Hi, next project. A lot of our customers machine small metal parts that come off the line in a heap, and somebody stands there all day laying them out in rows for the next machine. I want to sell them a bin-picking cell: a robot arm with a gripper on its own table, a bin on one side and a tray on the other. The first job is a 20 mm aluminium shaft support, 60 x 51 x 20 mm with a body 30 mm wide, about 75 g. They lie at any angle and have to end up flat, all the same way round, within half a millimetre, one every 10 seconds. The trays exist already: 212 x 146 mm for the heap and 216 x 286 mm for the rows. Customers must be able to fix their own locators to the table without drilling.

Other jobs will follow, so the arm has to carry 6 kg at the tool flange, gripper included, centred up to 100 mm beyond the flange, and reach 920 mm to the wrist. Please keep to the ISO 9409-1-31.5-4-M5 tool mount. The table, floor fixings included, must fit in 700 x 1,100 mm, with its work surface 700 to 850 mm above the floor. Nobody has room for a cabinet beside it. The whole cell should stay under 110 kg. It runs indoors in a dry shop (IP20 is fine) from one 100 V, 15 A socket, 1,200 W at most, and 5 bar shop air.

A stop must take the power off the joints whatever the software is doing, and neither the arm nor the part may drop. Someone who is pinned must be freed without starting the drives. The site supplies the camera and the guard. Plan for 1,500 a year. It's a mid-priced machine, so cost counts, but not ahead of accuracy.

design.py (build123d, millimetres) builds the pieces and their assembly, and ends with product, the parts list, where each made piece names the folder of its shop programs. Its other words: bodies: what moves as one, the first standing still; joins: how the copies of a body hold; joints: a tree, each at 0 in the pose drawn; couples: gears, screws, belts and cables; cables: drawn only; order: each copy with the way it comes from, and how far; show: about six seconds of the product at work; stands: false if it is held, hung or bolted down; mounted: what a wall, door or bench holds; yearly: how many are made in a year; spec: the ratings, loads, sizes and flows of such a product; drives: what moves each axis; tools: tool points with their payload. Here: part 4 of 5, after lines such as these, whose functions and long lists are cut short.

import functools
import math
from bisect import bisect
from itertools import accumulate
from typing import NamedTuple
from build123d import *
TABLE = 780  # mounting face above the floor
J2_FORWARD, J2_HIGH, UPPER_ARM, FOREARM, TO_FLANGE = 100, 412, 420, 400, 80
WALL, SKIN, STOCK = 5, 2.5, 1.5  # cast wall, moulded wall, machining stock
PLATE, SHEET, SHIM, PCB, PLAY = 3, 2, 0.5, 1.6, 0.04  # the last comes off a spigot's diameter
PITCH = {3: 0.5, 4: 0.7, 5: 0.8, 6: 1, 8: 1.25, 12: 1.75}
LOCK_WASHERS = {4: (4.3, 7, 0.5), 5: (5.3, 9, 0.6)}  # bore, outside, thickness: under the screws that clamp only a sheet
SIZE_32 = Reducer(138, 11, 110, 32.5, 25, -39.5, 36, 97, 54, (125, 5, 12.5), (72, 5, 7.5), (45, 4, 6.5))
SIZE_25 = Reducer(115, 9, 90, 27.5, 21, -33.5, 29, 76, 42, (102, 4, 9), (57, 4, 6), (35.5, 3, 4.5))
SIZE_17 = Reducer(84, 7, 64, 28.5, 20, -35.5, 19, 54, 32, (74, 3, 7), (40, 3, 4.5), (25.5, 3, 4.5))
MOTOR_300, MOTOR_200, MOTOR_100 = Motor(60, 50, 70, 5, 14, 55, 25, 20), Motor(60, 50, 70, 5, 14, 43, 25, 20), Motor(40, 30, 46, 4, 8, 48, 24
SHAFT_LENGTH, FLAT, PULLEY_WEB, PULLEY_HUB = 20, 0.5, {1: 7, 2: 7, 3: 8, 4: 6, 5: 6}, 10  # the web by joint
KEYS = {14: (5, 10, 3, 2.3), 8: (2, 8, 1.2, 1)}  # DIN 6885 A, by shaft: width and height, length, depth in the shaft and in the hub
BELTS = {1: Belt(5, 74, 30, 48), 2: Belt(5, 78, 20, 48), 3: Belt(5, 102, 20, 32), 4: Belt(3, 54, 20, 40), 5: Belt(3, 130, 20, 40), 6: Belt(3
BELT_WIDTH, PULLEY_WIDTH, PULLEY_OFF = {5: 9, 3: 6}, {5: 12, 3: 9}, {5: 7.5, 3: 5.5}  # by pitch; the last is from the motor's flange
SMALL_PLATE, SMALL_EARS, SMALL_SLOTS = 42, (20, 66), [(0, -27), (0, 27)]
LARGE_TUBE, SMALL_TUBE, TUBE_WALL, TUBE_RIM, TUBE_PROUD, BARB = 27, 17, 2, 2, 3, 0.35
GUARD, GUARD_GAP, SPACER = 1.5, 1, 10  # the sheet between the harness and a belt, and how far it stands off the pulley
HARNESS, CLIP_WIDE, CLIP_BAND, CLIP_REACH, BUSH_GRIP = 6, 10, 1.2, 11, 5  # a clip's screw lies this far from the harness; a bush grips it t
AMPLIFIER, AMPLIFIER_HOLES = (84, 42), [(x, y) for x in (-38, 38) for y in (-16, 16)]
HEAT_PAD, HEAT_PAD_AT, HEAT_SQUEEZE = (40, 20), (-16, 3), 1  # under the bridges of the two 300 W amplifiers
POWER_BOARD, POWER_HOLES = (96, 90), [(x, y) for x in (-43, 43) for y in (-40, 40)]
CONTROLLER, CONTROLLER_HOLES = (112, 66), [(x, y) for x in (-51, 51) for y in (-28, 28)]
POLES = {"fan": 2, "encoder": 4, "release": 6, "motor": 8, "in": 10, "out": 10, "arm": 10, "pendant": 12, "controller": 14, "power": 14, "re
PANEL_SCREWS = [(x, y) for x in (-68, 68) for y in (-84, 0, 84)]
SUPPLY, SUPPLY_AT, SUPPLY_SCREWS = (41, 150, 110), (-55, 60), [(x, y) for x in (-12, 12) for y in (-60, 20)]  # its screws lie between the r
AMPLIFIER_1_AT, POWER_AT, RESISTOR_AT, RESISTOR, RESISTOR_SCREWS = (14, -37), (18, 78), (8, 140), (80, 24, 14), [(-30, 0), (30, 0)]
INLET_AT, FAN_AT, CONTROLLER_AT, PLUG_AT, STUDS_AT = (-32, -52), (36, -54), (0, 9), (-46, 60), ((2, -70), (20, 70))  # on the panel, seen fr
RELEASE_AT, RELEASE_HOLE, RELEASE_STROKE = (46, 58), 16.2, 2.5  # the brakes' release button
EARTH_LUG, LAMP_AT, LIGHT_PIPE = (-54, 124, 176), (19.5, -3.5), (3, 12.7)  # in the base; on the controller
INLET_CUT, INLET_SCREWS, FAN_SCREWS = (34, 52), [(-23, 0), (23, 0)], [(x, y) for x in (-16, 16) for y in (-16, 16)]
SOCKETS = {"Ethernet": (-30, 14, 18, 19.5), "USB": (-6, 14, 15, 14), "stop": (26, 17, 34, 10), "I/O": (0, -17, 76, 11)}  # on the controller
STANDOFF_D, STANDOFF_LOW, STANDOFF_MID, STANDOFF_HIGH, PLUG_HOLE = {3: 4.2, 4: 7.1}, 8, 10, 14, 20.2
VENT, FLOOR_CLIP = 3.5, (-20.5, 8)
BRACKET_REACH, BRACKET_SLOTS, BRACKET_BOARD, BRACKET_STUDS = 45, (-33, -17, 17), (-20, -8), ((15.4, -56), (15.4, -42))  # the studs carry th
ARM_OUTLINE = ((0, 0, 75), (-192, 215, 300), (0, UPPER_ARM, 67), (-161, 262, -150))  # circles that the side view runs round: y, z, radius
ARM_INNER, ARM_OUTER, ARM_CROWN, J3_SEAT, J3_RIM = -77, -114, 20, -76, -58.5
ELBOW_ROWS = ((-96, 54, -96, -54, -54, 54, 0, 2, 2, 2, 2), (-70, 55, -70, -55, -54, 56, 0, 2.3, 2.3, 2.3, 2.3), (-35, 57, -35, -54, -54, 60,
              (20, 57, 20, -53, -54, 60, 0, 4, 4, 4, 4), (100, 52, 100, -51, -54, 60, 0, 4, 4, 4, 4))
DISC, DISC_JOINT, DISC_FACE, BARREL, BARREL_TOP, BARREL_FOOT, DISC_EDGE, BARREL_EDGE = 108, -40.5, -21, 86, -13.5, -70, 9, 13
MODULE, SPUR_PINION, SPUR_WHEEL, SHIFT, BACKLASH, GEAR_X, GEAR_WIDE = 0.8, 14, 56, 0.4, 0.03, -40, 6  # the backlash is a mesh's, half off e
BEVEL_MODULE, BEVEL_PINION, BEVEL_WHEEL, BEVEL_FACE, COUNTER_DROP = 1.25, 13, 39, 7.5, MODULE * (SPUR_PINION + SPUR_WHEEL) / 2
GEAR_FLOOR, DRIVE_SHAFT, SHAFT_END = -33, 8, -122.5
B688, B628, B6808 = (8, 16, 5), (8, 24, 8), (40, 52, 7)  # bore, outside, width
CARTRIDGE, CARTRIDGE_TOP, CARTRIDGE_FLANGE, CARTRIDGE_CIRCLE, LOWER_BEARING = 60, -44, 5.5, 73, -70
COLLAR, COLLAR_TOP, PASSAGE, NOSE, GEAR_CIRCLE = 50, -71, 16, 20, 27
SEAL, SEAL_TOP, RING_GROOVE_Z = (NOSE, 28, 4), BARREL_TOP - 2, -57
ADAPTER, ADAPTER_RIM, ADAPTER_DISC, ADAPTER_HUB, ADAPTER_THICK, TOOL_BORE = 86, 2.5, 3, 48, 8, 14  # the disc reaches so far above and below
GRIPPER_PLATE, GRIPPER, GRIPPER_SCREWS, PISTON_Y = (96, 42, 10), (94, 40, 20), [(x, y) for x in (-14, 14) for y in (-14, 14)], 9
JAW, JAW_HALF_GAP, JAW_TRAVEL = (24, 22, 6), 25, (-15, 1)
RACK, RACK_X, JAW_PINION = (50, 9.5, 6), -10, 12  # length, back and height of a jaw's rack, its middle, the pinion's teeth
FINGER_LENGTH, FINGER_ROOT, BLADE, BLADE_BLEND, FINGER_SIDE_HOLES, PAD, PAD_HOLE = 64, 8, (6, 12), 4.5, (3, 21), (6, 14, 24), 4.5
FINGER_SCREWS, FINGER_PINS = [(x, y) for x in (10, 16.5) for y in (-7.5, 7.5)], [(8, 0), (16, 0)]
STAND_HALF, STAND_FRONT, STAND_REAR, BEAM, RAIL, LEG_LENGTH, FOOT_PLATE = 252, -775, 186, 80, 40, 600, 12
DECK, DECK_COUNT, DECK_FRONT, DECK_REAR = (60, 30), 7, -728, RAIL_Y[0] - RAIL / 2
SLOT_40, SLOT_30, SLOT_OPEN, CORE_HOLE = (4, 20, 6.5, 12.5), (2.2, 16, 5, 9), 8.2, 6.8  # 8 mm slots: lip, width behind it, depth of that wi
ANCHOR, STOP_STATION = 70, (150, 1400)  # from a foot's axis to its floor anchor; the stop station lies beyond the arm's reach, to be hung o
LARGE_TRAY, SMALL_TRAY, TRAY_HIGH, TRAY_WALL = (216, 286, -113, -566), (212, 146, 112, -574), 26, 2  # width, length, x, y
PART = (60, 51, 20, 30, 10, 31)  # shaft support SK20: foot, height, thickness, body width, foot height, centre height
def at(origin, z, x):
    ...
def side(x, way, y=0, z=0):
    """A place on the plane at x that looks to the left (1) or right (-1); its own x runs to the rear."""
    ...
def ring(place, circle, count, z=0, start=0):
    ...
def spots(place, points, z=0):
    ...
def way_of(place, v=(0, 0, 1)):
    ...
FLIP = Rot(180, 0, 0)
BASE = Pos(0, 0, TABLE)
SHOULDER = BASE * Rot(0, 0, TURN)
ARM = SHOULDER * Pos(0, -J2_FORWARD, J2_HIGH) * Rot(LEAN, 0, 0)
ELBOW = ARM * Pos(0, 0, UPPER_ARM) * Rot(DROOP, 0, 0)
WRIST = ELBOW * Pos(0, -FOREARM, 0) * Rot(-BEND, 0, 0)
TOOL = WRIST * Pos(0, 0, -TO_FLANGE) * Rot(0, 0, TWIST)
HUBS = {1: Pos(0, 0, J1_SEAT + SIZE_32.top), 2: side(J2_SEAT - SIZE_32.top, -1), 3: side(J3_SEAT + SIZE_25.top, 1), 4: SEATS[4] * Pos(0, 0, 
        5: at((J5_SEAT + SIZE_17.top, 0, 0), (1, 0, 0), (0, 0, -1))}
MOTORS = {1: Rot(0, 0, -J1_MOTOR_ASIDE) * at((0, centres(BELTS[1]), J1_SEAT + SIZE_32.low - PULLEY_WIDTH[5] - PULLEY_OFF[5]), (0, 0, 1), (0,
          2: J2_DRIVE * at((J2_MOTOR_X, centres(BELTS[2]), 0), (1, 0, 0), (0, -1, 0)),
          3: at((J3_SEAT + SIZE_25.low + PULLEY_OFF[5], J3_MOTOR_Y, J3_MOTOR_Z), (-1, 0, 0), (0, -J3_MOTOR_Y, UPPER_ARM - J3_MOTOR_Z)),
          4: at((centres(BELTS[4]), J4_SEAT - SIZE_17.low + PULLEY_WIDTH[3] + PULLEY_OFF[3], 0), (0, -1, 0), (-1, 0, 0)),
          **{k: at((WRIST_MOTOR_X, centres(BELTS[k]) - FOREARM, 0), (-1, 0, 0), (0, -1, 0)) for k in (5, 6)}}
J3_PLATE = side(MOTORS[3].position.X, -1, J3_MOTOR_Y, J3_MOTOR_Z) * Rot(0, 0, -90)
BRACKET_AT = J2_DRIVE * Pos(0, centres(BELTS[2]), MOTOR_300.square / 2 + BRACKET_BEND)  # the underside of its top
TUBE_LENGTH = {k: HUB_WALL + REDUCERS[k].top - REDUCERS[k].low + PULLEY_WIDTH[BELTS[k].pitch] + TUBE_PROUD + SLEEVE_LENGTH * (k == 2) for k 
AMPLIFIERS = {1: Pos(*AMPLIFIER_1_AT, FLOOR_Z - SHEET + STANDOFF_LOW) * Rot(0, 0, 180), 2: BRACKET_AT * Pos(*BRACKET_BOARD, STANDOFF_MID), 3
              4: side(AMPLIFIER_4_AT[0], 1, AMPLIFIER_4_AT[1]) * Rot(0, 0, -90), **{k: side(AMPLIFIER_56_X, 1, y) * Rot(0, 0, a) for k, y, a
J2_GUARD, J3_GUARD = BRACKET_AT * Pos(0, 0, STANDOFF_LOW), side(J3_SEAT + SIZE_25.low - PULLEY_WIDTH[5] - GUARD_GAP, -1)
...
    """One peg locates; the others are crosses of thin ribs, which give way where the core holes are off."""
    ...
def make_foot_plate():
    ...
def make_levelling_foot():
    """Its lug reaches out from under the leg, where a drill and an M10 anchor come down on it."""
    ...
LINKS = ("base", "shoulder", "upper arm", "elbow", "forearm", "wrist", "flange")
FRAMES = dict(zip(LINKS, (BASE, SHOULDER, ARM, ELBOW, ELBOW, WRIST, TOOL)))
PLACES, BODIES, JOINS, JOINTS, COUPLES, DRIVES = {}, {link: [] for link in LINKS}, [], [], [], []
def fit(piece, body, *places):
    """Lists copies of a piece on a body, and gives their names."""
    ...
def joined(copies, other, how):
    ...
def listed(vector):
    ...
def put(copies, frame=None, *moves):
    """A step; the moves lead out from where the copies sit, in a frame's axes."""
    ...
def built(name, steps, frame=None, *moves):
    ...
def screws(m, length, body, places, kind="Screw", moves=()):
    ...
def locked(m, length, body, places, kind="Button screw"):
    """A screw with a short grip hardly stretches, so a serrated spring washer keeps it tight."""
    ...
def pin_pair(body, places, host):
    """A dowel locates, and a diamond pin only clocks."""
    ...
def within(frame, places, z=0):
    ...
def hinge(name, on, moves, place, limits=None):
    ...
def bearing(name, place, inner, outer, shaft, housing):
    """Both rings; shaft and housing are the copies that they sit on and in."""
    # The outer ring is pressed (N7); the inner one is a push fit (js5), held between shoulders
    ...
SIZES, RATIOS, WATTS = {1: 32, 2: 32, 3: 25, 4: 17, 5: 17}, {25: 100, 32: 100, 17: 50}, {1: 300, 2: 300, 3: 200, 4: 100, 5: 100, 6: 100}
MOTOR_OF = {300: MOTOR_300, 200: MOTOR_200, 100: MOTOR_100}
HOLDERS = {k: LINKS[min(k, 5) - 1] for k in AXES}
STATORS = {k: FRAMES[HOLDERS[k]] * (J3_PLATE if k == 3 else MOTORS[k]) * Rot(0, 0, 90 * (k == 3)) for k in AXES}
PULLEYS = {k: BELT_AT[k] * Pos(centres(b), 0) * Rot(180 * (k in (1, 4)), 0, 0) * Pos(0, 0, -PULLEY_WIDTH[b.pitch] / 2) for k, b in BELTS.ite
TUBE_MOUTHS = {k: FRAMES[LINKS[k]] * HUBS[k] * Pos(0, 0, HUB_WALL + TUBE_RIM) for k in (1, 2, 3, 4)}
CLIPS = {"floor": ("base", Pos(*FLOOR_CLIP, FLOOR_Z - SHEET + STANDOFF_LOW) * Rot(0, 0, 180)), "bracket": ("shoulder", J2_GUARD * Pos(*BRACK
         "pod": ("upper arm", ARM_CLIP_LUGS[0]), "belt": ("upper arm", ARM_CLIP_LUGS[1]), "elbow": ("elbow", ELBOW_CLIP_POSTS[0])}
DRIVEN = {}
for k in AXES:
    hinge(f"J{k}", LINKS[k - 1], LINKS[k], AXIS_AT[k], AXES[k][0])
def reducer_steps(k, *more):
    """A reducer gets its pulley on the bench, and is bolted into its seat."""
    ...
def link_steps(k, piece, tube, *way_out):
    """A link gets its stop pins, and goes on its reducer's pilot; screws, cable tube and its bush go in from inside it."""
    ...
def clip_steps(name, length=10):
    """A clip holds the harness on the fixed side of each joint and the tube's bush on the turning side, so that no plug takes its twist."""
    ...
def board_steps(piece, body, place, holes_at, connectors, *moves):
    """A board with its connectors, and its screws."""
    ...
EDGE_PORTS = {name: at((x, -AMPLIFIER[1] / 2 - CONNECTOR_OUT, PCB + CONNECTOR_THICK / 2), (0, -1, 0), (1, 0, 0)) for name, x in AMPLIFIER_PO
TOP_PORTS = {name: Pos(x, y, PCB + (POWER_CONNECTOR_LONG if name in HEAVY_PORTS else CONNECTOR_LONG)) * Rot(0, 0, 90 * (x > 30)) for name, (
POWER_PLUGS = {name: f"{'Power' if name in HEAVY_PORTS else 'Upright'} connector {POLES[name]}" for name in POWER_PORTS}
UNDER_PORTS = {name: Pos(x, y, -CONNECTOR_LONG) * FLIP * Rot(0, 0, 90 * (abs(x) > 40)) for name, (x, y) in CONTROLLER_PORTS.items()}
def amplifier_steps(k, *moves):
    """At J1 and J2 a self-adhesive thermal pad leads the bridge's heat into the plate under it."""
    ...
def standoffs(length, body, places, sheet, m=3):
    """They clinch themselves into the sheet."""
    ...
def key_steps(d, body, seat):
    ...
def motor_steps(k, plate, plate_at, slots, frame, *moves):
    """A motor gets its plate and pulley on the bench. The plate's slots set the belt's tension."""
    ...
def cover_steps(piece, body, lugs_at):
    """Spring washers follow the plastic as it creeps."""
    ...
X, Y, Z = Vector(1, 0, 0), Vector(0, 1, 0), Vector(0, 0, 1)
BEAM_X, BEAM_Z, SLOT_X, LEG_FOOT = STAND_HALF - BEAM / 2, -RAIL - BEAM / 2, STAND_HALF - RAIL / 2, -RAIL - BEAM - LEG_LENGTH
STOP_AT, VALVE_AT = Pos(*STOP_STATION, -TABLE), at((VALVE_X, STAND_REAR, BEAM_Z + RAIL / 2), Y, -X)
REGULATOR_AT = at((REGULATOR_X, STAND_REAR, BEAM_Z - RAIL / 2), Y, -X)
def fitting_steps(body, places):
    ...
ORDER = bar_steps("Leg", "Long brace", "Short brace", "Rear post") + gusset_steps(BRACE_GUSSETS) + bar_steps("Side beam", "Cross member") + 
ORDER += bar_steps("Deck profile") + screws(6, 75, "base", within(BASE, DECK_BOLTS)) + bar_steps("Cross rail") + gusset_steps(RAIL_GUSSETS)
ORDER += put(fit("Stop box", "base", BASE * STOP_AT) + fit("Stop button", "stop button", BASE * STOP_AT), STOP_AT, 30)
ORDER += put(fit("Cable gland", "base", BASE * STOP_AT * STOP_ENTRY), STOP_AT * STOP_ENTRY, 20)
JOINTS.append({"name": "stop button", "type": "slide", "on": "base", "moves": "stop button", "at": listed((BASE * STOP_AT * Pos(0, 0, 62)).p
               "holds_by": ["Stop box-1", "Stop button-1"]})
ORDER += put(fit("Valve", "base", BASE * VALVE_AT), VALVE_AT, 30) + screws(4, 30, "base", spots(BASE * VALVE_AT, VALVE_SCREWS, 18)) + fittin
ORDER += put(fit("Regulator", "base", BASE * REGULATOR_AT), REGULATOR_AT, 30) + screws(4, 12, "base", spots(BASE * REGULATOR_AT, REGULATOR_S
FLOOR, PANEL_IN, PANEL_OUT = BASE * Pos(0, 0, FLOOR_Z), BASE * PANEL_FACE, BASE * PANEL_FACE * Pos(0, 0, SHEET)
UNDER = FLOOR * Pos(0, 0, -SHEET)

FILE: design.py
SUPPLY_PLACE, RESISTOR_PLACE, POWER_PLACE = FLOOR * Pos(*SUPPLY_AT), FLOOR * Pos(*RESISTOR_AT), UNDER * Pos(*POWER_AT, STANDOFF_LOW)
INLET, FAN, PENDANT, RELEASE = PANEL_OUT * Pos(*INLET_AT), PANEL_IN * Pos(*FAN_AT) * FLIP, PANEL_OUT * Pos(*PLUG_AT), PANEL_OUT * Pos(*RELEASE_AT)
EARTHS = [*[p * FLIP * Rot(0, 0, a) for p, a in zip(spots(PANEL_IN, STUDS_AT), (0, -90))], BASE * EARTH_POST * Rot(0, 0, -90)]  # the cord's, and both ends of the wire to the casting
CONTROLLER_PLACE = PANEL_OUT * Pos(*CONTROLLER_AT, -STANDOFF_HIGH - PCB)
TERMINALS = {name: Pos(*SOCKETS[name][:2], PCB) for name in SOCKETS}
CONNECTOR, WALL_PLUG = INLET * Pos(0, -12, 3), Pos(10, 540, 0) * Rot(0, 0, 90)
AIR_PLUG = at((80, 380, 7), Y, X)


def tag_steps(place):
    return put(fit("Earth tag", "base", place), place, 15) + put(fit("Spring washer M4", "base", place * Pos(0, 0, 0.8)), place, 15)


def floor_steps():
    steps = put(fit("Bottom plate", "base", UNDER)) + standoffs(STANDOFF_LOW, "base", spots(UNDER * Pos(*AMPLIFIER_1_AT), AMPLIFIER_HOLES) + spots(UNDER * Pos(*POWER_AT), POWER_HOLES), "Bottom plate-1")
    steps += standoffs(STANDOFF_LOW, "base", [UNDER * Pos(*FLOOR_CLIP)], "Bottom plate-1", 4) + clip_steps("floor", 8)
    steps += amplifier_steps(1, 30) + board_steps("Power board", "base", POWER_PLACE, POWER_HOLES, [(POWER_PLUGS[n], p) for n, p in TOP_PORTS.items()], 30)
    steps += put(fit("Power supply", "base", SUPPLY_PLACE) + fit("Braking resistor", "base", RESISTOR_PLACE), BASE, 30)
    steps += locked(4, 8, "base", within(SUPPLY_PLACE, [c.place for c in SUPPLY_TAPS], SHEET) + within(RESISTOR_PLACE, [c.place for c in RESISTOR_TAPS], SHEET))
    return built("power unit", steps, BASE, -140) + locked(4, 10, "base", within(BASE, FLOOR_PLACES, SHEET))


def panel_steps():
    steps = put(fit("Rear panel", "base", PANEL_IN)) + standoffs(STANDOFF_HIGH, "base", spots(PANEL_OUT * Pos(*CONTROLLER_AT) * FLIP, CONTROLLER_HOLES), "Rear panel-1")
    for place in EARTHS[:2]:
        steps += put(joined(fit("Earth stud", "base", place * Pos(0, 0, -SHEET)), "Rear panel-1", "press"), place, -15) + tag_steps(place) + put(fit("Nut M4", "base", place * Pos(0, 0, 1.7)), place, 15)
    steps += put(joined(fit("Light pipe", "base", PANEL_OUT * Pos(*CONTROLLER_AT) * Pos(*LAMP_AT)), "Rear panel-1", "glue"), PANEL_OUT, 25)
    steps += put(fit("Mains inlet", "base", INLET), INLET, 40) + screws(3, 10, "base", spots(INLET, INLET_SCREWS, 3), "Button screw") + put(fit("Fan", "base", FAN), FAN, 20)
    steps += screws(3, 16, "base", spots(FAN * FLIP, FAN_SCREWS, SHEET), "Button screw") + put(fit("Nut M3", "base", *spots(INLET * FLIP, INLET_SCREWS, SHEET), *spots(FAN, FAN_SCREWS, 10)), FAN, 35)
    steps += put(fit("Pendant socket", "base", PENDANT), PENDANT, 25) + put(fit("Socket nut", "base", PENDANT * Pos(0, 0, -SHEET) * FLIP), PENDANT, -25)
    steps += put(fit("Release switch", "base", RELEASE) + fit("Release button", "release button", RELEASE), RELEASE, 45) + put(fit("Switch nut", "base", RELEASE * Pos(0, 0, -SHEET) * FLIP), RELEASE, -45)
    board = fit("Controller board", "base", CONTROLLER_PLACE)
    inner = [fit(f"Upright connector {POLES[n]}", "base", CONTROLLER_PLACE * p)[0] for n, p in UNDER_PORTS.items()]
    outer = [fit(piece, "base", CONTROLLER_PLACE * p)[0] for piece, p in zip(("Ethernet socket", "USB socket", "Stop terminals", "Signal terminals"), TERMINALS.values())]
    steps += built("controller", put(board) + put(joined(inner, board[0], "solder"), PANEL_IN, -15) + put(joined(outer, board[0], "solder"), PANEL_IN, 15), PANEL_IN, -50)
    steps += screws(3, 6, "base", spots(CONTROLLER_PLACE * FLIP, CONTROLLER_HOLES))
    bond = tag_steps(EARTHS[2]) + screws(4, 10, "base", [EARTHS[2] * Pos(0, 0, 1.7)])
    return bond + built("rear panel", steps, PANEL_IN, 60) + locked(4, 10, "base", spots(PANEL_OUT, PANEL_SCREWS))


ORDER += built("base", put(fit("Base", "base", BASE)) + reducer_steps(1) + motor_steps(1, "Large motor plate", MOTORS[1], J1_POSTS, BASE, -240) + floor_steps() + panel_steps(), BASE, 50)
JOINTS.append({"name": "release button", "type": "slide", "on": "base", "moves": "release button", "at": listed(RELEASE.position), "axis": listed(-Y), "range": [0, RELEASE_STROKE],
               "holds_by": ["Release switch-1", "Release button-1"]})
ORDER += put(fit("Washer M8", "base", *within(BASE, BASE_BOLTS)), BASE, 20) + put(fit("Spring washer M8", "base", *within(BASE, BASE_BOLTS, 1.6)), BASE, 20) + screws(8, 30, "base", within(BASE, BASE_BOLTS, 3.6))

# ---------------------------------------------------------------- shoulder, upper arm, elbow, forearm
ORDER += link_steps(1, "Shoulder", "Waist tube") + reducer_steps(2) + motor_steps(2, "Motor bracket", BRACKET_AT, BRACKET_PLACES, SHOULDER * BRACKET_AT, 130)
ORDER += put(fit("Shoulder belt guard", "shoulder", SHOULDER * J2_GUARD), SHOULDER * J2_GUARD, 110) + locked(4, 8, "shoulder", spots(SHOULDER * J2_GUARD, BRACKET_STUDS[1:], GUARD))
ORDER += clip_steps("bracket") + amplifier_steps(2, 60)
ORDER += cover_steps("Shoulder cover", "shoulder", SHOULDER_LUGS) + link_steps(2, "Upper arm", "Shoulder tube") + reducer_steps(3) + put(joined(fit("Dust ring", "upper arm", ARM * side(J3_RIM, 1, 0, UPPER_ARM)), "Upper arm-1", "press"), ARM, (20, 0, 0))
ORDER += motor_steps(3, "Large motor plate", J3_PLATE, J3_POSTS, ARM, (-130, 0, 0)) + amplifier_steps(3, 50) + clip_steps("pod") + clip_steps("belt")
ORDER += put(fit("Spacer", "upper arm", *within(ARM, ARM_GUARD_POSTS)), ARM * J3_GUARD, 30) + put(fit("Elbow belt guard", "upper arm", ARM * J3_GUARD), ARM * J3_GUARD, 30)
ORDER += screws(4, 20, "upper arm", within(ARM, ARM_GUARD_POSTS, SPACER + GUARD), "Button screw")
ORDER += link_steps(3, "Elbow", "Elbow tube") + reducer_steps(4) + amplifier_steps(4, 8, (0, -45, 0), 90) + clip_steps("elbow")
ORDER += motor_steps(4, "Small motor plate", MOTORS[4], J4_POSTS, ELBOW, (80, 0, 0))
# Before the wrist's motors are in, a straight ball-end driver reaches J4's screws through the motor cover's opening, 18 degrees off their axes at most.
ORDER += link_steps(4, "Forearm", "Forearm tube", TUBE_LENGTH[4] + 18, (120, 0, 0))

# ---------------------------------------------------------------- wrist
WRIST_HUB, COUNTERSHAFT = WRIST * HUBS[5], WRIST * COUNTER * Rot(0, 0, 180 / SPUR_WHEEL)
SHAFT = WRIST * at((0, 0, 0), X, -Z) * Rot(0, 0, 360 / SPUR_PINION)
TWIST_PULLEY = SHAFT * Pos(0, 0, SHAFT_END + PULLEY_WIDTH[3]) * Rot(0, 180, 0)
SPINDLE_AT = TOOL * Pos(0, 0, TO_FLANGE)


def counter_bearing(name, z):
    """It is pressed on the countershaft at the bench and slides into its seat with it, so that no press force crosses its balls."""
    place = COUNTERSHAFT * Pos(0, 0, z)
    return put(joined(fit(f"{name} inner ring", "countershaft", place), "Bevel pinion-1", "press") + fit(f"{name} outer ring", "wrist", place), COUNTERSHAFT, -25)


ORDER += reducer_steps(5, *put(bearing("Bearing 688", PULLEYS[5] * Pos(0, 0, PULLEY_WEB[5] - B688[2]), "drive shaft", "J5 input", "Drive shaft-1", "Bend pulley-1"), PULLEYS[5], 20))
ORDER += built("wrist plate", put(fit("Wrist plate", "wrist", WRIST_HUB))
               + put(bearing("Bearing 688", WRIST_HUB * Pos(0, 0, WRIST_THICK - B688[2]), "drive shaft", "wrist", "Drive shaft-1", "Wrist plate-1"), WRIST_HUB, 20)
               + put(pin_pair("wrist", within(WRIST, WRIST_PINS, -5), "Wrist plate-1"), WRIST_HUB, 20) + put(fit("Drive shaft", "drive shaft", SHAFT), SHAFT, 110), WRIST_HUB, 110)
ORDER += screws(3, 8, "wrist", within(WRIST_HUB, WRIST_HUB_SCREWS, -3.3))
DRIVEN[6] = fit("Twist pulley", "drive shaft", TWIST_PULLEY)
ORDER += key_steps(DRIVE_SHAFT, "drive shaft", SHAFT * SHAFT_KEY) + put(DRIVEN[6], TWIST_PULLEY, 25) + put(fit("Set screw M3x4", "drive shaft", TWIST_PULLEY * at((0, DRIVE_SHAFT / 2 - FLAT + 4, PULLEY_WIDTH[3] / 2), Y, X)), TWIST_PULLEY, (0, 30, 0))
ORDER += built("wrist", put(fit("Wrist body", "wrist", WRIST))
               + built("countershaft", put(fit("Bevel pinion", "countershaft", COUNTERSHAFT)) + counter_bearing("Bearing 628", GEAR_FLOOR - 0.5)
                       + put(fit("Key", "countershaft", COUNTERSHAFT), COUNTERSHAFT, (10, 0, 0)) + put(joined(fit("Spur wheel", "countershaft", COUNTERSHAFT), "Bevel pinion-1", "press"), COUNTERSHAFT, -25)
                       + counter_bearing("Bearing 688", DISC_JOINT - B688[2]), COUNTERSHAFT, -40),
               WRIST_HUB, 30)
ORDER += put(fit("Screw M3x12", "wrist", *within(WRIST, WRIST_SCREWS, -3.3)), WRIST_HUB, -70)
# The flange's dowel is pressed into the bare spindle, which stands with its gear shoulder on a tube anvil, so that no press force crosses a bearing.
ORDER += built("cartridge", put(fit("Flange cartridge", "wrist", WRIST)) + put(fit("Mesh shim", "wrist", WRIST * Pos(0, 0, CARTRIDGE_SEAT)), WRIST, 40)
               + [{"put": fit("O-ring", "wrist", WRIST * Pos(0, 0, RING_GROOVE_Z)), "in_place": "opened"}]
               + put(bearing("Bearing 6808", WRIST * Pos(0, 0, LOWER_BEARING), "flange", "wrist", "Flange spindle-1", "Flange cartridge-1"), WRIST, -25)
               + built("spindle", put(fit("Flange spindle", "flange", SPINDLE_AT)) + put(joined(fit("Dowel 5x12", "flange", TOOL * FLANGE_PIN * Pos(0, 0, -6)), "Flange spindle-1", "press"), TOOL, -20), WRIST, -80)
               + put(bearing("Bearing 6808", WRIST * Pos(0, 0, CARTRIDGE_TOP - B6808[2]), "flange", "wrist", "Flange spindle-1", "Flange cartridge-1"), WRIST, 40)
               + put(fit("Preload shim", "flange", SPINDLE_AT * Pos(0, 0, CARTRIDGE_TOP)), WRIST, 40) + put(fit("Bevel wheel", "flange", SPINDLE_AT * Pos(0, 0, -COUNTER_DROP)), WRIST, 40)
               + screws(3, 8, "flange", ring(SPINDLE_AT, GEAR_CIRCLE, 6, CARTRIDGE_TOP + 4)), WRIST, -80)
ORDER += screws(3, 8, "wrist", within(WRIST, CARTRIDGE_SCREWS, SHIM + CARTRIDGE_FLANGE - 3.3)) + put(joined(fit("Shaft seal", "wrist", WRIST * Pos(0, 0, SEAL_TOP - SEAL[2])), "Wrist body-1", "press"), WRIST, 20)
ORDER += put(joined(fit("Nose bush", "flange", SPINDLE_AT * Pos(0, 0, BARREL_TOP + 0.5)), "Flange spindle-1", "press"), WRIST, 20)
hinge("countershaft", "wrist", "countershaft", COUNTERSHAFT * Pos(0, 0, GEAR_FLOOR))
hinge("drive shaft", "wrist", "drive shaft", SHAFT * Pos(0, 0, DISC_JOINT - 2))
COUPLES += [{"follows": "countershaft", "drive": "J6", "ratio": -BEVEL_WHEEL / BEVEL_PINION, "between": ["Bevel pinion-1", "Bevel wheel-1"]},
            {"follows": "drive shaft", "drive": "countershaft", "ratio": -SPUR_WHEEL / SPUR_PINION, "between": ["Drive shaft-1", "Spur wheel-1"]}]
for k in (5, 6):
    ORDER += motor_steps(k, "Small motor plate", MOTORS[k], spots(MOTORS[k], SMALL_SLOTS), ELBOW, (-120, 0, 0)) + amplifier_steps(k, 70)

# ---------------------------------------------------------------- covers
ORDER += cover_steps("Upper arm cover", "upper arm", ARM_LUGS) + cover_steps("Elbow cover", "elbow", ELBOW_LUGS)
ORDER += cover_steps("Forearm belt cover", "forearm", BELT_LUGS) + cover_steps("Forearm motor cover", "forearm", MOTOR_LUGS)

# ---------------------------------------------------------------- tool
ORDER += built("adapter", put(fit("Tool adapter", "flange", TOOL)) + put(joined(fit("Adapter bush", "flange", TOOL), "Tool adapter-1", "press"), TOOL, 20)
               + put(fit("Tie saddle", "flange", *within(TOOL, SADDLES)), TOOL, -20) + screws(3, 6, "flange", within(TOOL, SADDLES, 1), "Button screw"), TOOL, -20)
ORDER += screws(5, 14, "flange", within(TOOL, ADAPTER_SCREWS)) + put(fit("Tool post", "flange", TOOL), TOOL, -20) + put(fit("Gripper plate", "flange", TOOL), TOOL, -20)

ORDER += screws(4, 50, "flange", within(TOOL, PLATE_SCREWS))
JAWS = {body: TOOL * Rot(0, 0, a) * Pos(JAW_HALF_GAP, 0, JAW_TOP) for body, a in (("left jaw", 0), ("right jaw", 180))}
ORDER += put(fit("Gripper body", "flange", TOOL) + fit("Gripper pinion", "jaw pinion", TOOL * Pos(0, 0, JAW_TOP)) + [fit("Gripper jaw", body, place)[0] for body, place in JAWS.items()], TOOL, -20)
ORDER += screws(4, 25, "flange", spots(TOOL * Pos(0, 0, JAW_TOP + 4.3) * FLIP, GRIPPER_SCREWS)) + fitting_steps("flange", within(TOOL, GRIPPER_PORTS))
for body, place in JAWS.items():
    root = place * Pos(0, 0, -JAW[2])
    finger = fit("Finger", body, root)
    ORDER += built(f"finger of {body}", put(finger) + put(pin_pair(body, spots(root * FLIP, FINGER_PINS, -5), finger[0]), root, 15)
                   + put(fit("Finger rib", body, root * RIB_AT), root, (15, 0, 0)) + screws(3, 8, body, within(root, BLADE_SCREWS, -3.3))
                   + put(joined(fit("Finger pad", body, root * PAD_AT), finger[0], "glue"), root, (-10, 0, 0)) + screws(3, 10, body, within(root, [PAD_AT], PAD[0] - 0.5), "Countersunk screw"), root, -20)
    ORDER += screws(3, 12, body, spots(root * FLIP, FINGER_SCREWS, FINGER_ROOT))
    JOINTS.append({"name": body, "type": "slide", "on": "flange", "moves": body, "at": listed(place.position), "axis": listed(way_of(place, (1, 0, 0))), "range": list(JAW_TRAVEL)})
hinge("jaw pinion", "flange", "jaw pinion", TOOL * Pos(0, 0, JAW_TOP + 8))
RACK_RATE = -math.radians(MODULE * JAW_PINION / 2)
COUPLES += [{"follows": "jaw pinion", "drive": "left jaw", "ratio": 1 / RACK_RATE, "between": ["Gripper pinion-1", "Gripper jaw-1"]},
            {"follows": "right jaw", "drive": "jaw pinion", "ratio": RACK_RATE, "between": ["Gripper jaw-2", "Gripper pinion-1"]}]
DRIVES.append({"joint": "left jaw", "by": ["Gripper body-1", "Gripper jaw-1"], "rated": 48, "peak": 67, "speed": 100})

# ---------------------------------------------------------------- plugs, tie mounts, trays and workpieces
# The pendant's plug is locked by its bayonet ring, and the cord's connector is held by its contacts
ORDER += put(joined(fit("Pendant plug", "base", PENDANT), "Pendant socket-1", "press"), PENDANT, 25) + put(joined(fit("Mains connector", "base", CONNECTOR), "Mains inlet-1", "press"), CONNECTOR, 30)
ORDER += put(fit("Mains plug", "base", WALL_PLUG) + fit("Air plug", "base", AIR_PLUG), BASE, 30)


def arm_flank(circle, other, along):
    """A place on the flat between two of the upper arm's rear arcs."""
    (y0, z0, r0), (y1, z1, r1) = ARM_OUTLINE[circle], ARM_OUTLINE[other]
    turn = math.atan2(z1 - z0, y1 - y0) - math.acos((r0 - r1) / math.hypot(y1 - y0, z1 - z0))
    return Pos(ARM_OUTER - STOCK, y0, z0) * Rot(math.degrees(turn), 0, 0) * Pos(0, r0, along) * Rot(0, 0, -1.5) * at((24, 0, 0), Y, Z)


def on_dome(place, radius, r):
    """A place on a face that falls 2 from its middle to its rim."""
    return place * Rot(0, math.degrees(math.atan2(2, radius)), 0) * Pos(r, 0)


TIES = [("upper arm", "Upper arm-1", arm_flank(0, 1, 25)), ("upper arm", "Upper arm-1", arm_flank(1, 2, 115)), ("elbow", "Elbow-1", at((0, -15, ELBOW_ROWS[2][1]), Z, -Y)),
        ("wrist", "Wrist body-1", on_dome(at((DISC_FACE, 0, 0), X, Z) * Rot(0, 0, 12), DISC / 2, 28) * Rot(0, 0, 180)), ("wrist", "Wrist body-1", on_dome(Pos(0, 0, BARREL_TOP) * Rot(0, 0, 20), BARREL / 2, 27) * Rot(0, 0, 90))]
TIES += [("base", "Cross member-3", at((50, STAND_REAR, BEAM_Z), Y, -Z))]
for body, host, place in TIES:
    ORDER += put(joined(fit("Tie mount", body, FRAMES[body] * place), host, "glue"), FRAMES[body] * place, 15)
TRAYS = {name: BASE * Pos(*size[2:], DECK[1] - RAIL) for name, size in (("Large tray", LARGE_TRAY), ("Small tray", SMALL_TRAY))}
for name, place in TRAYS.items():
    tray = fit(name, "base", place)
    ORDER += put(tray, BASE, 40)
    for k, x in enumerate(DECK_X):
        if abs(x - place.position.X) < 100:
            joined(tray, f"Deck profile-{k + 1}", "rests")
TRAY_FLOOR = BASE * Pos(0, 0, DECK[1] - RAIL + TRAY_WALL)
LAID = spots(TRAY_FLOOR, ((-169, -659), (-167, -594), (-76, -652)))
HEAP, UPRIGHT_AT, LEANING = ((58, -604), (119, -545, 180), (128, -603), (177, -560, -90)), (54, -527), 36
HEAPED = [*spots(TRAY_FLOOR, HEAP), TRAY_FLOOR * at((*UPRIGHT_AT, PART[1] / 2), -Y, -X) * Pos(0, 0, -PART[2] / 2)]
ON_TOP = {(5, 6): TRAY_FLOOR * Pos(122, -574, PART[2]) * Rot(0, 0, 35),
          (4,): TRAY_FLOOR * Pos(*HEAP[0]) * Pos(0, PART[1] / 2 + PART[2] / math.tan(math.radians(LEANING))) * Rot(-LEANING, 0, 0) * Pos(0, -PART[1] / 2)}
ORDER += put(joined(fit("Workpiece", "base", *LAID), "Large tray-1", "rests") + joined(fit("Workpiece", "base", *HEAPED), "Small tray-1", "rests"), BASE, 60)
for under, place in ON_TOP.items():
    part = fit("Workpiece", "base", place)
    ORDER += put(part, BASE, 60)
    for other in [f"Workpiece-{k}" for k in under] + ["Small tray-1"] * (len(under) == 1):
        joined(part, other, "rests")


# ================================================================ cables and air tubes
def corners_of(start, via, end):
    """An end is a body, a socket, and how far the lead runs straight from it. Between them lie corners in their links' frames, and grips with their straights before and after."""
    def straight(body, place, *runs):
        return [(body, (place * Pos(0, 0, run)).position) for run in runs]

    between = [straight(body, a, -b, -3, 3, c) if isinstance(a, Location) else straight(body, FRAMES[body] * Pos(a, b, c), 0) for body, a, b, c in via]
    return straight(*start[:2], 0, start[2]) + sum(between, []) + straight(*end[:2], end[2], 0)


def cable(d, finish, start, via, end, bend=4):
    """A lead whose corners are rounded with up to so many diameters."""
    bodies, points = zip(*corners_of(start, via, end))
    legs = [b - a for a, b in zip(points, points[1:])]
    ways = [leg.normalized() for leg in legs]
    turns = [0, *(math.tan(math.radians(a.get_angle(b)) / 2) + 1e-6 for a, b in zip(ways, ways[1:])), 0]
    through = [(bodies[0], points[0], ways[0])]
    for k in range(1, len(legs)):
        r = min(bend * d, legs[k - 1].length / (turns[k - 1] + turns[k]), legs[k].length / (turns[k] + turns[k + 1]))
        middle = points[k] + (ways[k] - ways[k - 1]).normalized() * r * (math.hypot(1, turns[k]) - 1) if turns[k] > 0.2 else None
        arc = [(points[k] - ways[k - 1] * r * turns[k], ways[k - 1]), *([(middle, (ways[k] + ways[k - 1]).normalized())] if middle else []), (points[k] + ways[k] * r * turns[k], ways[k])]
        for p, w in arc:
            if (p - through[-1][1]).length > 1 and (p - points[-1]).length > 1:
                through.append((bodies[k], p, w))
    return {"d": d, "finish": finish, "through": [[body, listed(p), listed(w)] for body, p, w in through + [(bodies[-1], points[-1], ways[-1])]]}


def amplifier(k, port, out):
    return HOLDERS[k], FRAMES[HOLDERS[k]] * AMPLIFIERS[k] * EDGE_PORTS[port], out


def motor(k, lead, out):
    return HOLDERS[k], STATORS[k] * motor_port(MOTOR_OF[WATTS[k]], lead), out


def power(port, out):
    return "base", POWER_PLACE * TOP_PORTS[port], out


def controller(port, out):
    return "base", CONTROLLER_PLACE * (UNDER_PORTS[port] if port in UNDER_PORTS else TERMINALS[port] * Pos(0, 0, STANDOFF_HIGH + 8)), out


def clip(name, before, after):
    body, place = CLIPS[name]
    return body, FRAMES[body] * place * at((-CLIP_REACH, 0, CLIP_HEIGHT), -Y, X), before, after


def bush(k, before, after):
    return LINKS[k], TUBE_MOUTHS[k] * Pos(0, 0, -BUSH_GRIP), before, after


def tie(k, before, after):
    return "base", BASE * TIES[k][2] * side(0, 1, 0, TIE_HEIGHT), before, after


def fixed(place, out):
    return "base", place, out


def abreast(line, first, last):
    """Corners that run beside a line's. The offsets at its ends are given; between them the pair twists evenly."""
    points = [(FRAMES[body] * Pos(*p)).position for body, *p in line]
    legs = [(b - a).normalized() for a, b in zip(points, points[1:])]
    ways = [(a + b).normalized() for a, b in zip(legs[:1] + legs, legs + legs[-1:])]
    across = list(accumulate(ways, lambda v, way: (v - way * v.dot(way)).normalized(), initial=first))[1:]
    twist = math.atan2(across[-1].cross(last).dot(ways[-1]), across[-1].dot(last)) / len(line)
    offsets = [(v * math.cos(twist * k) + way.cross(v) * math.sin(twist * k)) * first.length for k, (v, way) in enumerate(zip(across, ways), 1)]
    return [(corner[0], *(FRAMES[corner[0]].inverse() * Pos(p + v)).position) for corner, p, v in zip(line, points, offsets)]


def air_tube(k):
    """From the valve, up behind the arm and through the hollow wrist to the gripper. It slides in its ties, and the loop and the arch feed the joints."""
    s = 2.3 * (2 * k - 1)

    def tied(number, reach):
        body, _, place = TIES[number]
        return [(body, *(place * Pos(x, 0, TIE_HEIGHT)).position) for x in (-reach, reach)]

    loop = [("base", -135, 130, 90), ("base", -160, 25, 120), ("base", -160, -70, 160), ("base", -160, -140, 220), ("base", -160, -158, 275), ("shoulder", -158, -125, 330), ("shoulder", -145, -40, 365), ("upper arm", -105, 88, -35)]
    climb = [*tied(0, 16), ("upper arm", -82, 122, 105), ("upper arm", -80, 140, 215), ("upper arm", -82, 122, 325), *tied(1, 18), ("upper arm", -82, 72, 470), ("elbow", -30, 70, 80), *tied(2, 25)]
    arch = [("forearm", -8, -105, 66), ("forearm", -14, -182, 89), ("forearm", -14, -252, 104), ("forearm", -14, -312, 99), ("forearm", -14, -360, 79), *tied(3, 18)]
    drop = [("wrist", 0, 0, BARREL_TOP + 3), ("wrist", 0, 0, -40), ("flange", 0, 0, POST_TOP + 4), ("flange", 0, 0, -19), ("flange", 0, -24, -19)]
    curl = ([(-45, -25, -38), (-74, -32, -60)], [(-50, -33, -14), (-72, 4, -35)])[k]
    via = [*abreast(loop + climb + arch + drop, -X * s, way_of(TOOL, (s, 0, 0))), *[("flange", *p) for p in curl]]
    return cable(4, "black rubber", fixed(BASE * VALVE_AT * VALVE_PORTS[k] * Pos(0, 0, 11), 70), via, ("flange", TOOL * GRIPPER_PORTS[k] * Pos(0, 0, 11), 16), 40)


MAINS, SLEEVED, POWER, SIGNAL, EARTH = "black rubber", "grey plastic", "#d9731a plastic", "#2f5fb0 plastic", "#b5c22b plastic"
FAN_LEADS, RESISTOR_LEADS = ([(a * Pos(0, s * rows / 2), b * Pos(s * apart, 0)) for s in (-1, 1)] for a, rows, b, apart in (
    (CONTROLLER_PLACE * UNDER_PORTS["fan"], 3, FAN * at((0, -20, 5), -Y, X), 1.5), (POWER_PLACE * TOP_PORTS["resistor"], 5.7, RESISTOR_PLACE * side(RESISTOR[0] / 2, 1, 0, 8), 4)))
CABLES = [
    cable(5, SLEEVED, fixed(INLET * Pos(0, 12, -26) * FLIP, 16), [("base", -22, 122, 85), ("base", -25, 60, 140), ("base", -55, 95, 172)], fixed(SUPPLY_PLACE * SUPPLY_PORTS["mains"], 30)),
    cable(2.5, EARTH, fixed(INLET * Pos(0, -14, -26) * FLIP, 3), [("base", 25, 125, 53)], fixed(EARTHS[0] * TAG_END, 11)),
    cable(2.5, EARTH, fixed(EARTHS[1] * TAG_END, 7), [("base", 24, 148, 180), ("base", 58, 130, 185), ("base", 50, 128, 203), ("base", -10, 132, 195)], fixed(EARTHS[2] * TAG_END, 16)),
    cable(5, POWER, fixed(SUPPLY_PLACE * SUPPLY_PORTS["output"], 3), [("base", -41, 5, 173)], power("supply", 20)),
    cable(2.5, POWER, fixed(RESISTOR_LEADS[0][0], 8), [("base", 58, 113, 44), ("base", 57, 129, 22)], fixed(RESISTOR_LEADS[0][1], 7)),
    cable(2.5, POWER, fixed(RESISTOR_LEADS[1][0], 12), [("base", 53, 115, 42), ("base", 56, 138, 24)], fixed(RESISTOR_LEADS[1][1], 9)),
    cable(HARNESS, SLEEVED, power("controller", 20), [("base", 69, 20, 69), ("base", 62, -25, 120), ("base", 76, 37, 131)], controller("power", 10)),
    cable(1.5, "red plastic", fixed(FAN_LEADS[0][0], 7), [("base", -20, 145, 92)], fixed(FAN_LEADS[0][1], 3)),
    cable(1.5, MAINS, fixed(FAN_LEADS[1][0], 5), [("base", -24, 131, 136), ("base", -29, 135, 98)], fixed(FAN_LEADS[1][1], 3)),
    cable(HARNESS, SLEEVED, power("arm", 13), [("base", 12, 25, 59)], amplifier(1, "in", 13)),
    cable(HARNESS, SLEEVED, amplifier(1, "out", 3), [clip("floor", 5, 27), ("base", -6, 18, 104), ("base", -2, 5, 175), bush(1, 25, 11), ("shoulder", -8, -49, 339), ("shoulder", -11, -51, 364)], amplifier(2, "in", 29)),
    cable(HARNESS, SLEEVED, amplifier(2, "out", 3), [clip("bracket", 5, 15), ("shoulder", 32, -53, 444), ("shoulder", 63, -66, 451), ("shoulder", 62, -99, 412), ("shoulder", 20, -100, 412), bush(2, 4, 35), ("upper arm", -99, 11, 44), ("upper arm", -94, 33, 100)], amplifier(3, "in", 9)),
    cable(HARNESS, SLEEVED, amplifier(3, "out", 11), [("upper arm", -128, 45, 100), ("upper arm", -109, 74, 138), clip("pod", 13, 40), clip("belt", 37, 8), ("upper arm", -127, 62, 356), ("upper arm", -128, -1, 424), ("upper arm", -108, -6, 426), bush(3, 14, 22)], amplifier(4, "in", 5)),
    cable(HARNESS, SLEEVED, amplifier(4, "out", 3), [clip("elbow", 5, 7), ("elbow", -2, -23, -5), bush(4, 67, 10)], amplifier(6, "in", 7)),
    cable(HARNESS, SLEEVED, amplifier(6, "out", 26), [("forearm", 52, -124, 1), ("forearm", 32, -231, 30), ("forearm", 25, -257, 34)], amplifier(5, "in", 27)),
    cable(5.5, POWER, amplifier(1, "motor", 10), [("base", 39, 21, 43), ("base", 61, 50, 78)], motor(1, 1, 14)),
    cable(3, SIGNAL, amplifier(1, "encoder", 4), [("base", 55, 30, 42), ("base", 60, 69, 74)], motor(1, -1, 9)),
    cable(5.5, POWER, amplifier(2, "motor", 15), [("shoulder", -29, -40, 410), ("shoulder", -29, -53, 361), ("shoulder", -39, -61, 331)], motor(2, 1, 21)),
    cable(3, SIGNAL, amplifier(2, "encoder", 11), [("shoulder", -31, -29, 407), ("shoulder", -34, -49, 352), ("shoulder", -44, -43, 331)], motor(2, -1, 12)),
    cable(5.5, POWER, amplifier(3, "motor", 23), [("upper arm", -127, 31, 124), ("upper arm", -112, 41, 170), ("upper arm", -100, 47, 193)], motor(3, 1, 20)),
    cable(3, SIGNAL, amplifier(3, "encoder", 11), [("upper arm", -111, 61, 128), ("upper arm", -104, 57, 174), ("upper arm", -92, 52, 196)], motor(3, -1, 10)),
    cable(4, POWER, amplifier(4, "motor", 12), [("elbow", 10, 39, -47)], motor(4, 1, 6)),
    cable(3, SIGNAL, amplifier(4, "encoder", 10), [("elbow", -3, 48, 14), ("elbow", 26, 45, -36)], motor(4, -1, 6)),
    cable(4, POWER, amplifier(5, "motor", 8), [("forearm", -27, -287, 24)], motor(5, 1, 90)),
    cable(3, SIGNAL, amplifier(5, "encoder", 11), [("forearm", -2, -252, 30)], motor(5, -1, 11)),
    cable(4, POWER, amplifier(6, "motor", 10), [("forearm", -3, -123, 3), ("forearm", -8, -137, 14)], motor(6, 1, 23)),
    cable(3, SIGNAL, amplifier(6, "encoder", 18), [("forearm", -2, -137, 0), ("forearm", -18, -174, 30)], motor(6, -1, 11)),
    cable(4, SLEEVED, controller("pendant", 95), [], fixed(PENDANT * Pos(0, 0, -12) * FLIP, 3)),
    cable(8, MAINS, fixed(CONNECTOR * Pos(0, 0, 28), 35), [("base", 45, 295, -20), ("base", 45, 345, -110), ("base", -12, 345, -300), ("base", -12, 350, 10 - TABLE)], fixed(WALL_PLUG * side(-13, -1, 0, 13.5), 70), 8),
    cable(5, MAINS, controller("stop", 40), [tie(5, 50, 25), ("base", 110, 215, -300), ("base", STOP_STATION[0], 225, 2.5 - TABLE), ("base", STOP_STATION[0] + 60, 700, 2.5 - TABLE), ("base", STOP_STATION[0], 1200, 2.5 - TABLE)],
          fixed(BASE * STOP_AT * STOP_ENTRY * Pos(0, 0, -10), 68), 15),
    cable(4, MAINS, controller("I/O", 54), [("base", -20, 236, -30), ("base", -110, 225, -105), ("base", -185, 210, -105)], fixed(BASE * VALVE_AT * side(64, 1, 0, 9), 35), 6),
    cable(4, "black rubber", fixed(BASE * VALVE_AT * VALVE_PORTS[2] * Pos(0, 0, 11), 32), [], fixed(BASE * REGULATOR_AT * REGULATOR_PORTS[1] * Pos(0, 0, 11), 13), 7),
    cable(4, "black rubber", fixed(BASE * REGULATOR_AT * REGULATOR_PORTS[0] * Pos(0, 0, 11), 25), [("base", 10, 220, -260), ("base", 10, 222, 7 - TABLE)], fixed(AIR_PLUG * FLIP, 60), 15),
    air_tube(0), air_tube(1),
    cable(3, SLEEVED, controller("release", 13), [], fixed(RELEASE * Pos(0, 0, -33) * FLIP, 13))]


# ================================================================ the pieces
def made(material, finish):
    return {"material": material, "finish": finish}


def bought(name, material, finish, grams, cuts=(), **more):
    threads = [{"male": False, "d": c.d, "pitch": PITCH[c.d], "from": listed(c.place.position), "to": listed((c.place * Pos(0, 0, -c.depth)).position)} for c in cuts]
    return {"bought": name, "material": material, "finish": finish, "grams": grams, **({"threads": threads} if threads else {}), **more}


def thread(male, d, pitch, z0, z1):
    return [{"male": male, "d": d, "pitch": pitch, "from": [0, 0, z0], "to": [0, 0, z1]}]


def pulley(teeth, pitch, fitting, grams, cuts=()):
    return bought(f"timing pulley HTD {pitch}M, {teeth} teeth, flanged, {fitting}", "aluminium", "aluminium", grams, cuts)


WHITE, COVER, BLACK = "#e2e6e6 paint", "#e2e6e6 plastic", "#17181a paint"
# The castings are solution treated and aged (T6) before they are machined
MADE = {**dict.fromkeys(("Base", "Shoulder", "Upper arm", "Elbow", "Forearm"), made("aluminium A356", WHITE)), **{"Wrist body": made("aluminium A356", "#141c8c paint"), "Wrist plate": made("aluminium 6061-T6", "#141c8c paint")},
        **dict.fromkeys(("Shoulder cover", "Upper arm cover", "Elbow cover", "Forearm belt cover", "Forearm motor cover"), made("ABS V0", COVER)),
        **dict.fromkeys(TUBES, made("acetal (POM)", "white plastic")), "Dust ring": made("aluminium 6061-T6", WHITE), **dict.fromkeys(("Input sleeve", "Flange cartridge", "Finger", "Finger rib"), made("aluminium 6061-T6", "aluminium")),
        **dict.fromkeys(("Drive shaft", "Spur wheel", "Flange spindle", "Stop block"), made("alloy steel 42CrMo4", "steel")), **dict.fromkeys(("Tool adapter", "Tool post", "Gripper plate"), made("aluminium 6061-T6", BLACK)),
        **dict.fromkeys(("Large motor plate", "Small motor plate"), made("mild steel S235", "zinc steel")), "Motor bracket": made("aluminium 5052-H32", "aluminium"),
        **dict.fromkeys(("Bottom plate", "Rear panel", "Shoulder belt guard", "Elbow belt guard"), made("steel DC01", "zinc steel")), **dict.fromkeys(LENGTHS, made("aluminium 6063-T6", "aluminium")),
        **dict.fromkeys(("Amplifier board", "Power board", "Controller board"), made("FR4", "#1d6b3a plastic")), "Finger pad": made("rubber NBR", "black rubber"),
        **dict.fromkeys(SHIMS, made("stainless steel 304", "stainless steel"))}
PIECES = {name: {"folder": name.lower().replace(" ", "_"), **entry} for name, entry in MADE.items()}
for kind, standard in (("Screw M", "ISO4762 M"), ("Button screw M", "ISO7380 M"), ("Countersunk screw M", "ISO10642 M"), ("Set screw M", "ISO4026 M"), ("Nut M", "ISO4032 M"), ("Washer M", "ISO7089 M"), ("Dowel ", "ISO2338 "), ("Standoff M", "STANDOFF M")):
    PIECES |= {name: {"bought": name.replace(kind, standard)} for name in PLACES if name.startswith(kind)}
PIECES["Screw M8x30"]["finish"] = "stainless steel"
for size, r, torque, grams in ((32, SIZE_32, 178, (2300, 700, 300)), (25, SIZE_25, 67, (1430, 420, 200)), (17, SIZE_17, 16, (680, 200, 120))):
    unit = f"strain wave reducer, hollow unit {size} with crossed roller bearing and seals{', high-torque series' * (size == 32)}, {RATIOS[size]} to 1, {torque} N m"
    PIECES |= {f"Reducer {size} {part}": bought(unit, "steel", "steel", g, cuts) for part, g, cuts in zip(("housing", "output", "input"), grams, ((), output_taps(r), input_taps(r)))}
for watts, torque, grams in ((300, 0.95, (760, 280, 380, 70)), (200, 0.64, (570, 220, 380, 70)), (100, 0.32, (300, 90, 180, 40))):
    unit = f"AC servo motor 48 V {watts} W, {torque} N m, 5000 rpm at most, {MOTOR_OF[watts].square} frame, keyed shaft, with 24 V spring brake and batteryless multi-turn absolute encoder, 17 + 16 bit"
    PIECES |= {f"Motor {watts} W {part}": bought(unit, material, finish, g, motor_taps(MOTOR_OF[watts]) if part == "stator" else ())
               for (part, material, finish), g in zip((("stator", "steel", BLACK), ("rotor", "steel", "steel"), ("brake", "steel", "dark grey paint"), ("encoder", "PBT", "black plastic")), grams)}
for k, b in BELTS.items():
    PIECES[f"J{k} belt"] = bought(f"timing belt HTD {b.pitch}M, {BELT_WIDTH[b.pitch]} wide, endless, {b.teeth * b.pitch} long, {b.teeth} teeth", "rubber", "black rubber", round(b.teeth * b.pitch ** 3 / 800, 1), flexible=True)
for part, *grams in (("inner", 6, 14), ("outer", 11, 18)):
    PIECES[f"Bearing 688 {part} ring"] = {"bought": "BEARING 688"}
    for n, size, g in zip((628, 6808), (B628, B6808), grams):
        PIECES[f"Bearing {n} {part} ring"] = bought("deep groove ball bearing {} 2RS, {} x {} x {}".format(n, *size), "steel", "steel", g)
for wide, length, *_ in KEYS.values():
    PIECES[f"Key {wide}x{wide}x{length}"] = bought(f"parallel key DIN 6885 A {wide} x {wide} x {length}", "steel", "steel", round(wide * wide * length / 140, 1))
for name in PLACES:
    if name.startswith(("Edge connector", "Upright connector")):
        PIECES[name] = bought(f"{'right-angle' if name[0] == 'E' else 'upright'} board connector with keyed latching plug, 3 mm pitch, {name.split()[-1]} poles, 8.5 A a contact", "PA6", "black plastic", 3)
    if name.startswith("Power connector"):
        PIECES[name] = bought(f"upright board connector with keyed latching plug, 5.7 mm pitch, {name.split()[-1]} poles, 23 A a contact", "PA6", "black plastic", 7)
GRIPPER_UNIT, STOP_UNIT, BEVEL_UNIT = "pneumatic gripper actuator, parallel, twin air cylinder with rack and pinion, bore 12, stroke 32", "emergency stop button in its box, mushroom 40, two break contacts", f"straight bevel gear pair, module {BEVEL_MODULE}, {BEVEL_PINION} and {BEVEL_WHEEL} teeth, case-hardened and lapped"
RELEASE_UNIT = "momentary panel push button switch 16 mm, flush, make contact 24 V DC 3 A"
PIECES |= {
    "Waist motor pulley": pulley(30, 5, "bore 14, keyway", 48, [set_screw_tap(30, 5, MOTOR_300.shaft, PULLEY_WIDTH[5] / 2)]),
    "Motor pulley 5M": pulley(20, 5, "bore 14, keyway", 20, [set_screw_tap(20, 5, MOTOR_300.shaft, PULLEY_WIDTH[5] / 2)]), "Motor pulley 3M": pulley(20, 3, "bore 8, keyway", 6, [set_screw_tap(20, 3, MOTOR_100.shaft, PULLEY_WIDTH[3] / 2)]),

    "Twist motor pulley": pulley(16, 3, "hub, bore 8, keyway", 7, [set_screw_tap(16, 3, MOTOR_100.shaft, -PULLEY_WIDTH[3] / 2)]), "Twist pulley": pulley(48, 3, "bore 8, keyway", 37, [set_screw_tap(48, 3, DRIVE_SHAFT, PULLEY_WIDTH[3] / 2)]),
    "Pulley 32": pulley(32, 5, "bore 29, six holes", 35), "Pulley 48": pulley(48, 5, "bore 36, six holes", 92), "Roll pulley": pulley(40, 3, "bore 19, six holes", 15), "Bend pulley": pulley(40, 3, "bearing seat 16, six holes", 16),
    # A gear maker cuts and laps the bevel pair to these sizes
    "Bevel pinion": bought(BEVEL_UNIT + ", pinion shaft", "hardened steel", "steel", 17), "Bevel wheel": bought(BEVEL_UNIT + ", ring gear", "hardened steel", "steel", 89),
    "Diamond pin": bought("diamond locating pin 3 x 10, hardened and ground, press-fit shank p6", "hardened steel", "steel", 0.5),
    "Key": bought("parallel key DIN 6885 B 2 x 2 x 6", "steel", "steel", 0.2), "O-ring": {"bought": "ORING 56x2"}, "Shaft seal": bought("rotary shaft seal 20 x 28 x 4, NBR", "rubber", "black rubber", 2),
    "Power supply": bought("enclosed power supply 100 to 240 V to 48 V, 750 W, 1200 W peak, with filter and fan", "aluminium", "aluminium", 950, SUPPLY_TAPS),
    "Braking resistor": bought("braking resistor 2.7 ohm 60 W, 300 J a pulse, aluminium case, with thermal cut-out", "aluminium", "#b99a3c paint", 70, RESISTOR_TAPS),
    "Mains inlet": bought("mains entry module IEC 60320 C20 with two-pole switch and thermal circuit breaker, 250 V 15 A", "PA6", "black plastic", 60),
    "Mains connector": bought("IEC C19 connector of the mains cord, 16 A", "PVC", "black plastic", 40),
    "Mains plug": bought("mains plug NEMA 5-15P with earth, 125 V 15 A", "PVC", "black plastic", 30), "Earth stud": {"bought": "STUD M4x10"}, "Earth tag": bought("ring terminal M4 of the earth wire", "copper", "zinc steel", 0.8),
    "Fan": bought("axial fan 40 x 40 x 10, 24 V 1.2 W, 11 m3/h", "PBT", "black plastic", 14),
    "Light pipe": bought("panel light pipe 3 x 12.7", "PC", "clear", 0.1), "Ethernet socket": bought("RJ45 socket, upright, with magnetics", "brass", "nickel", 5),
    "USB socket": bought("USB B socket, upright", "brass", "nickel", 3), "Cable gland": {"bought": "GLAND M16"},
    **{f"Lock washer M{m}": bought("serrated conical spring lock washer M{}, {} x {} x {}".format(m, *size), "steel", "zinc steel", 0.1 * (m - 3)) for m, size in LOCK_WASHERS.items()},
    "Cover washer": bought("curved spring washer DIN 137 A M4", "steel", "zinc steel", 0.15),
    **{f"Thermal pad {gap}": bought("soft silicone thermal pad {} x {} x {}, 3 W/mK, Shore 00 15, insulating, adhesive on one side".format(*HEAT_PAD, gap + HEAT_SQUEEZE), "silicone", "grey rubber", 2 * (gap + HEAT_SQUEEZE))
       for gap in HEAT_GAPS.values()},
    "Spacer": bought("aluminium round spacer M4 x 10, plain, outside 8", "aluminium", "aluminium", 1),
    "Harness clip": bought("nylon P-clip 6 mm, 10 wide, M4", "PA6", "black plastic", 0.7), "Spring washer M4": bought("spring lock washer DIN 127 B M4", "steel", "zinc steel", 0.2),
    **{name: bought(f"slit rubber cable bush for a hole of {hole}", "rubber", "black rubber", g) for name, hole, g in (
        ("Large harness bush", LARGE_TUBE - 2 * TUBE_WALL, 3), ("Small harness bush", SMALL_TUBE - 2 * TUBE_WALL, 1), ("Nose bush", PASSAGE, 0.8), ("Adapter bush", TOOL_BORE, 0.7))},
    "Pendant socket": bought("circular panel socket M20, 12 poles, for the teach pendant", "zinc", "nickel", 25, threads=thread(True, 20, 1, 0, -12)),
    "Socket nut": bought("ring nut M20 x 1", "brass", "nickel", 4, threads=thread(False, 20, 1, 0, 3)), "Pendant plug": bought("circular bypass plug, 12 poles", "PA6", "black plastic", 20),
    "Release switch": bought(RELEASE_UNIT, "stainless steel", "stainless steel", 14, threads=thread(True, 16, 1, 0, -15)), "Release button": bought(RELEASE_UNIT, "stainless steel", "stainless steel", 2),
    "Switch nut": bought("panel nut M16 x 1", "brass", "nickel", 2, threads=thread(False, 16, 1, 0, 3)),
    "Stop terminals": bought("pluggable terminal block, 3.5 mm pitch, 8 poles", "PA6", "#2f9d4c plastic", 9), "Signal terminals": bought("pluggable terminal block, 3.5 mm pitch, 2 x 21 poles", "PA6", "#2f9d4c plastic", 28),
    "Stop box": bought(STOP_UNIT, "PC", "#e8c31a plastic", 150, threads=[{"male": False, "d": 16, "pitch": 1.5, "from": listed(STOP_ENTRY.position), "to": listed((STOP_ENTRY * Pos(0, 0, -10)).position)}]),
    "Stop button": bought(STOP_UNIT, "PA6", "red plastic", 20),
    "Valve": bought("pneumatic solenoid valve 5/2, M5, 24 V DC 2.5 W, spring return, with throttling silencers", "aluminium", "aluminium", 95, taps(VALVE_PORTS, 5, 5)),
    "Regulator": bought("air filter regulator M5, 0.5 to 7 bar, locking knob, with bracket", "aluminium", "#b9b6aa paint", 110, taps(REGULATOR_PORTS, 5, 5)),
    "Air fitting": bought("push-in fitting M5, 4 mm tube, 10 bar", "brass", "black plastic", 3, threads=thread(True, 5, 0.8, 0, -4)),
    "Air plug": bought("quick coupling plug ISO 6150 B for the air supply, 4 mm tube", "brass", "nickel", 22),
    "Gripper body": bought(GRIPPER_UNIT, "aluminium", "#b9b6aa paint", 170, taps(GRIPPER_PORTS, 5, 5)), "Gripper jaw": bought(GRIPPER_UNIT, "stainless steel", "steel", 25, JAW_TAPS),
    "Gripper pinion": bought(GRIPPER_UNIT, "steel", "steel", 4),
    "Tie saddle": bought("screw-on cable tie saddle 15 x 10, M3", "PA6", "black plastic", 0.6),
    "Tie mount": bought("self-adhesive cable tie mount 25 x 25, with tie", "PA6", "white plastic", 2), "Spring washer M8": bought("spring lock washer DIN 7980 M8", "steel", "steel", 1),
    "Gusset": bought("die-cast gusset 40 x 40 x 28 for slot 8", "aluminium", "#a6a8a8 paint", 38), "End cap": bought("end cap 80 x 80 for slot 8 profile, ribbed pegs", "PA6", "black plastic", 28),
    **{f"Slot nut M{m}": bought(f"T-slot nut for profile, slot 8, M{m}, with spring ball", "steel", "zinc steel", g, threads=thread(False, m, PITCH[m], -slot[0], 1.5 - slot[3])) for m, slot, g in ((4, SLOT_40, 15), (6, SLOT_30, 9), (8, SLOT_40, 13))},
    "Foot plate": bought("foot plate 80 x 80, M12", "aluminium", "aluminium", 195, threads=thread(False, 12, PITCH[12], 0, FOOT_PLATE)),
    "Levelling foot": bought("levelling foot M12 x 60, steel base 60 with a lug for an M10 floor anchor, 500 kg", "steel", "zinc steel", 420, threads=thread(True, 12, PITCH[12], 78, 18)),
    **{name: bought(f"shallow parts tray {size[0]} x {size[1]}", "PP", "#1287d8 plastic", g, prop=True) for name, size, g in (("Large tray", LARGE_TRAY, 150), ("Small tray", SMALL_TRAY, 85))},
    "Workpiece": bought("shaft support SK20", "aluminium", "#9d9fa3 paint", 75, prop=True)}


def pose(*angles):
    return {f"J{k + 1}": a for k, a in enumerate(angles)}


OVER_HEAP, IN_HEAP, OVER_ROW, IN_ROW = pose(1.9, 30.4, 5.4, 0, -33.8, -20.9), pose(1.9, 45.5, 1.4, 0, -44.9, -20.9), pose(-11.4, 34.3, -4.7, 0, -27.6, -7.6), pose(-11.4, 47.8, -8.5, 0, -37.3, -7.6)
# It takes a part from the heap, turns it to be checked, and sets it down in the large tray.
SHOW = [{"move": move, "seconds": seconds} for move, seconds in (
    ({**OVER_HEAP, "left jaw": JAW_TRAVEL[1]}, 0.9), (IN_HEAP, 0.5), ({"left jaw": PART[3] / 2 + PAD[0] - JAW_HALF_GAP + 0.1}, 0.2), (OVER_HEAP, 0.5), (pose(35, 5, -10, 80, -10, 90), 1.1), (OVER_ROW, 1.1), (IN_ROW, 0.5),
    ({"left jaw": JAW_TRAVEL[1]}, 0.2), (OVER_ROW, 0.4), ({**pose(0, 0, 0, 0, 0, 0), "left jaw": JAW_TRAVEL[0]}, 0.9))]


def copies(piece, shape):
    return [place * shape for place in PLACES[piece]]


if __name__ == "__main__":
    assembly = Compound(children=[
        *copies("Leg", make_leg()),  # Leg
        *copies("Foot plate", make_foot_plate()),  # Foot plate
        *copies("Levelling foot", make_levelling_foot()),  # Levelling foot
        *copies("Long brace", make_long_brace()),  # Long brace
        *copies("Short brace", make_short_brace()),  # Short brace
        *copies("Rear post", make_rear_post()),  # Rear post
        *copies("Gusset", make_gusset()),  # Gusset
        *copies("Side beam", make_side_beam()),  # Side beam
        *copies("End cap", make_end_cap()),  # End cap
        *copies("Cross member", make_cross_member()),  # Cross member
        *copies("Deck profile", make_deck_profile()),  # Deck profile
        *copies("Cross rail", make_cross_rail()),  # Cross rail
        *copies("Stop box", make_stop_box()),  # Stop box
        *copies("Stop button", make_stop_button()),  # Stop button
        *copies("Cable gland", make_cable_gland()),  # Cable gland
        *copies("Valve", make_valve()),  # Valve
        *copies("Air fitting", make_air_fitting()),  # Air fitting
        *copies("Regulator", make_regulator()),  # Regulator
        *copies("Base", make_base()),  # Base
        *copies("Reducer 25 housing", make_reducer_housing(SIZE_25)),  # Reducer 25 housing
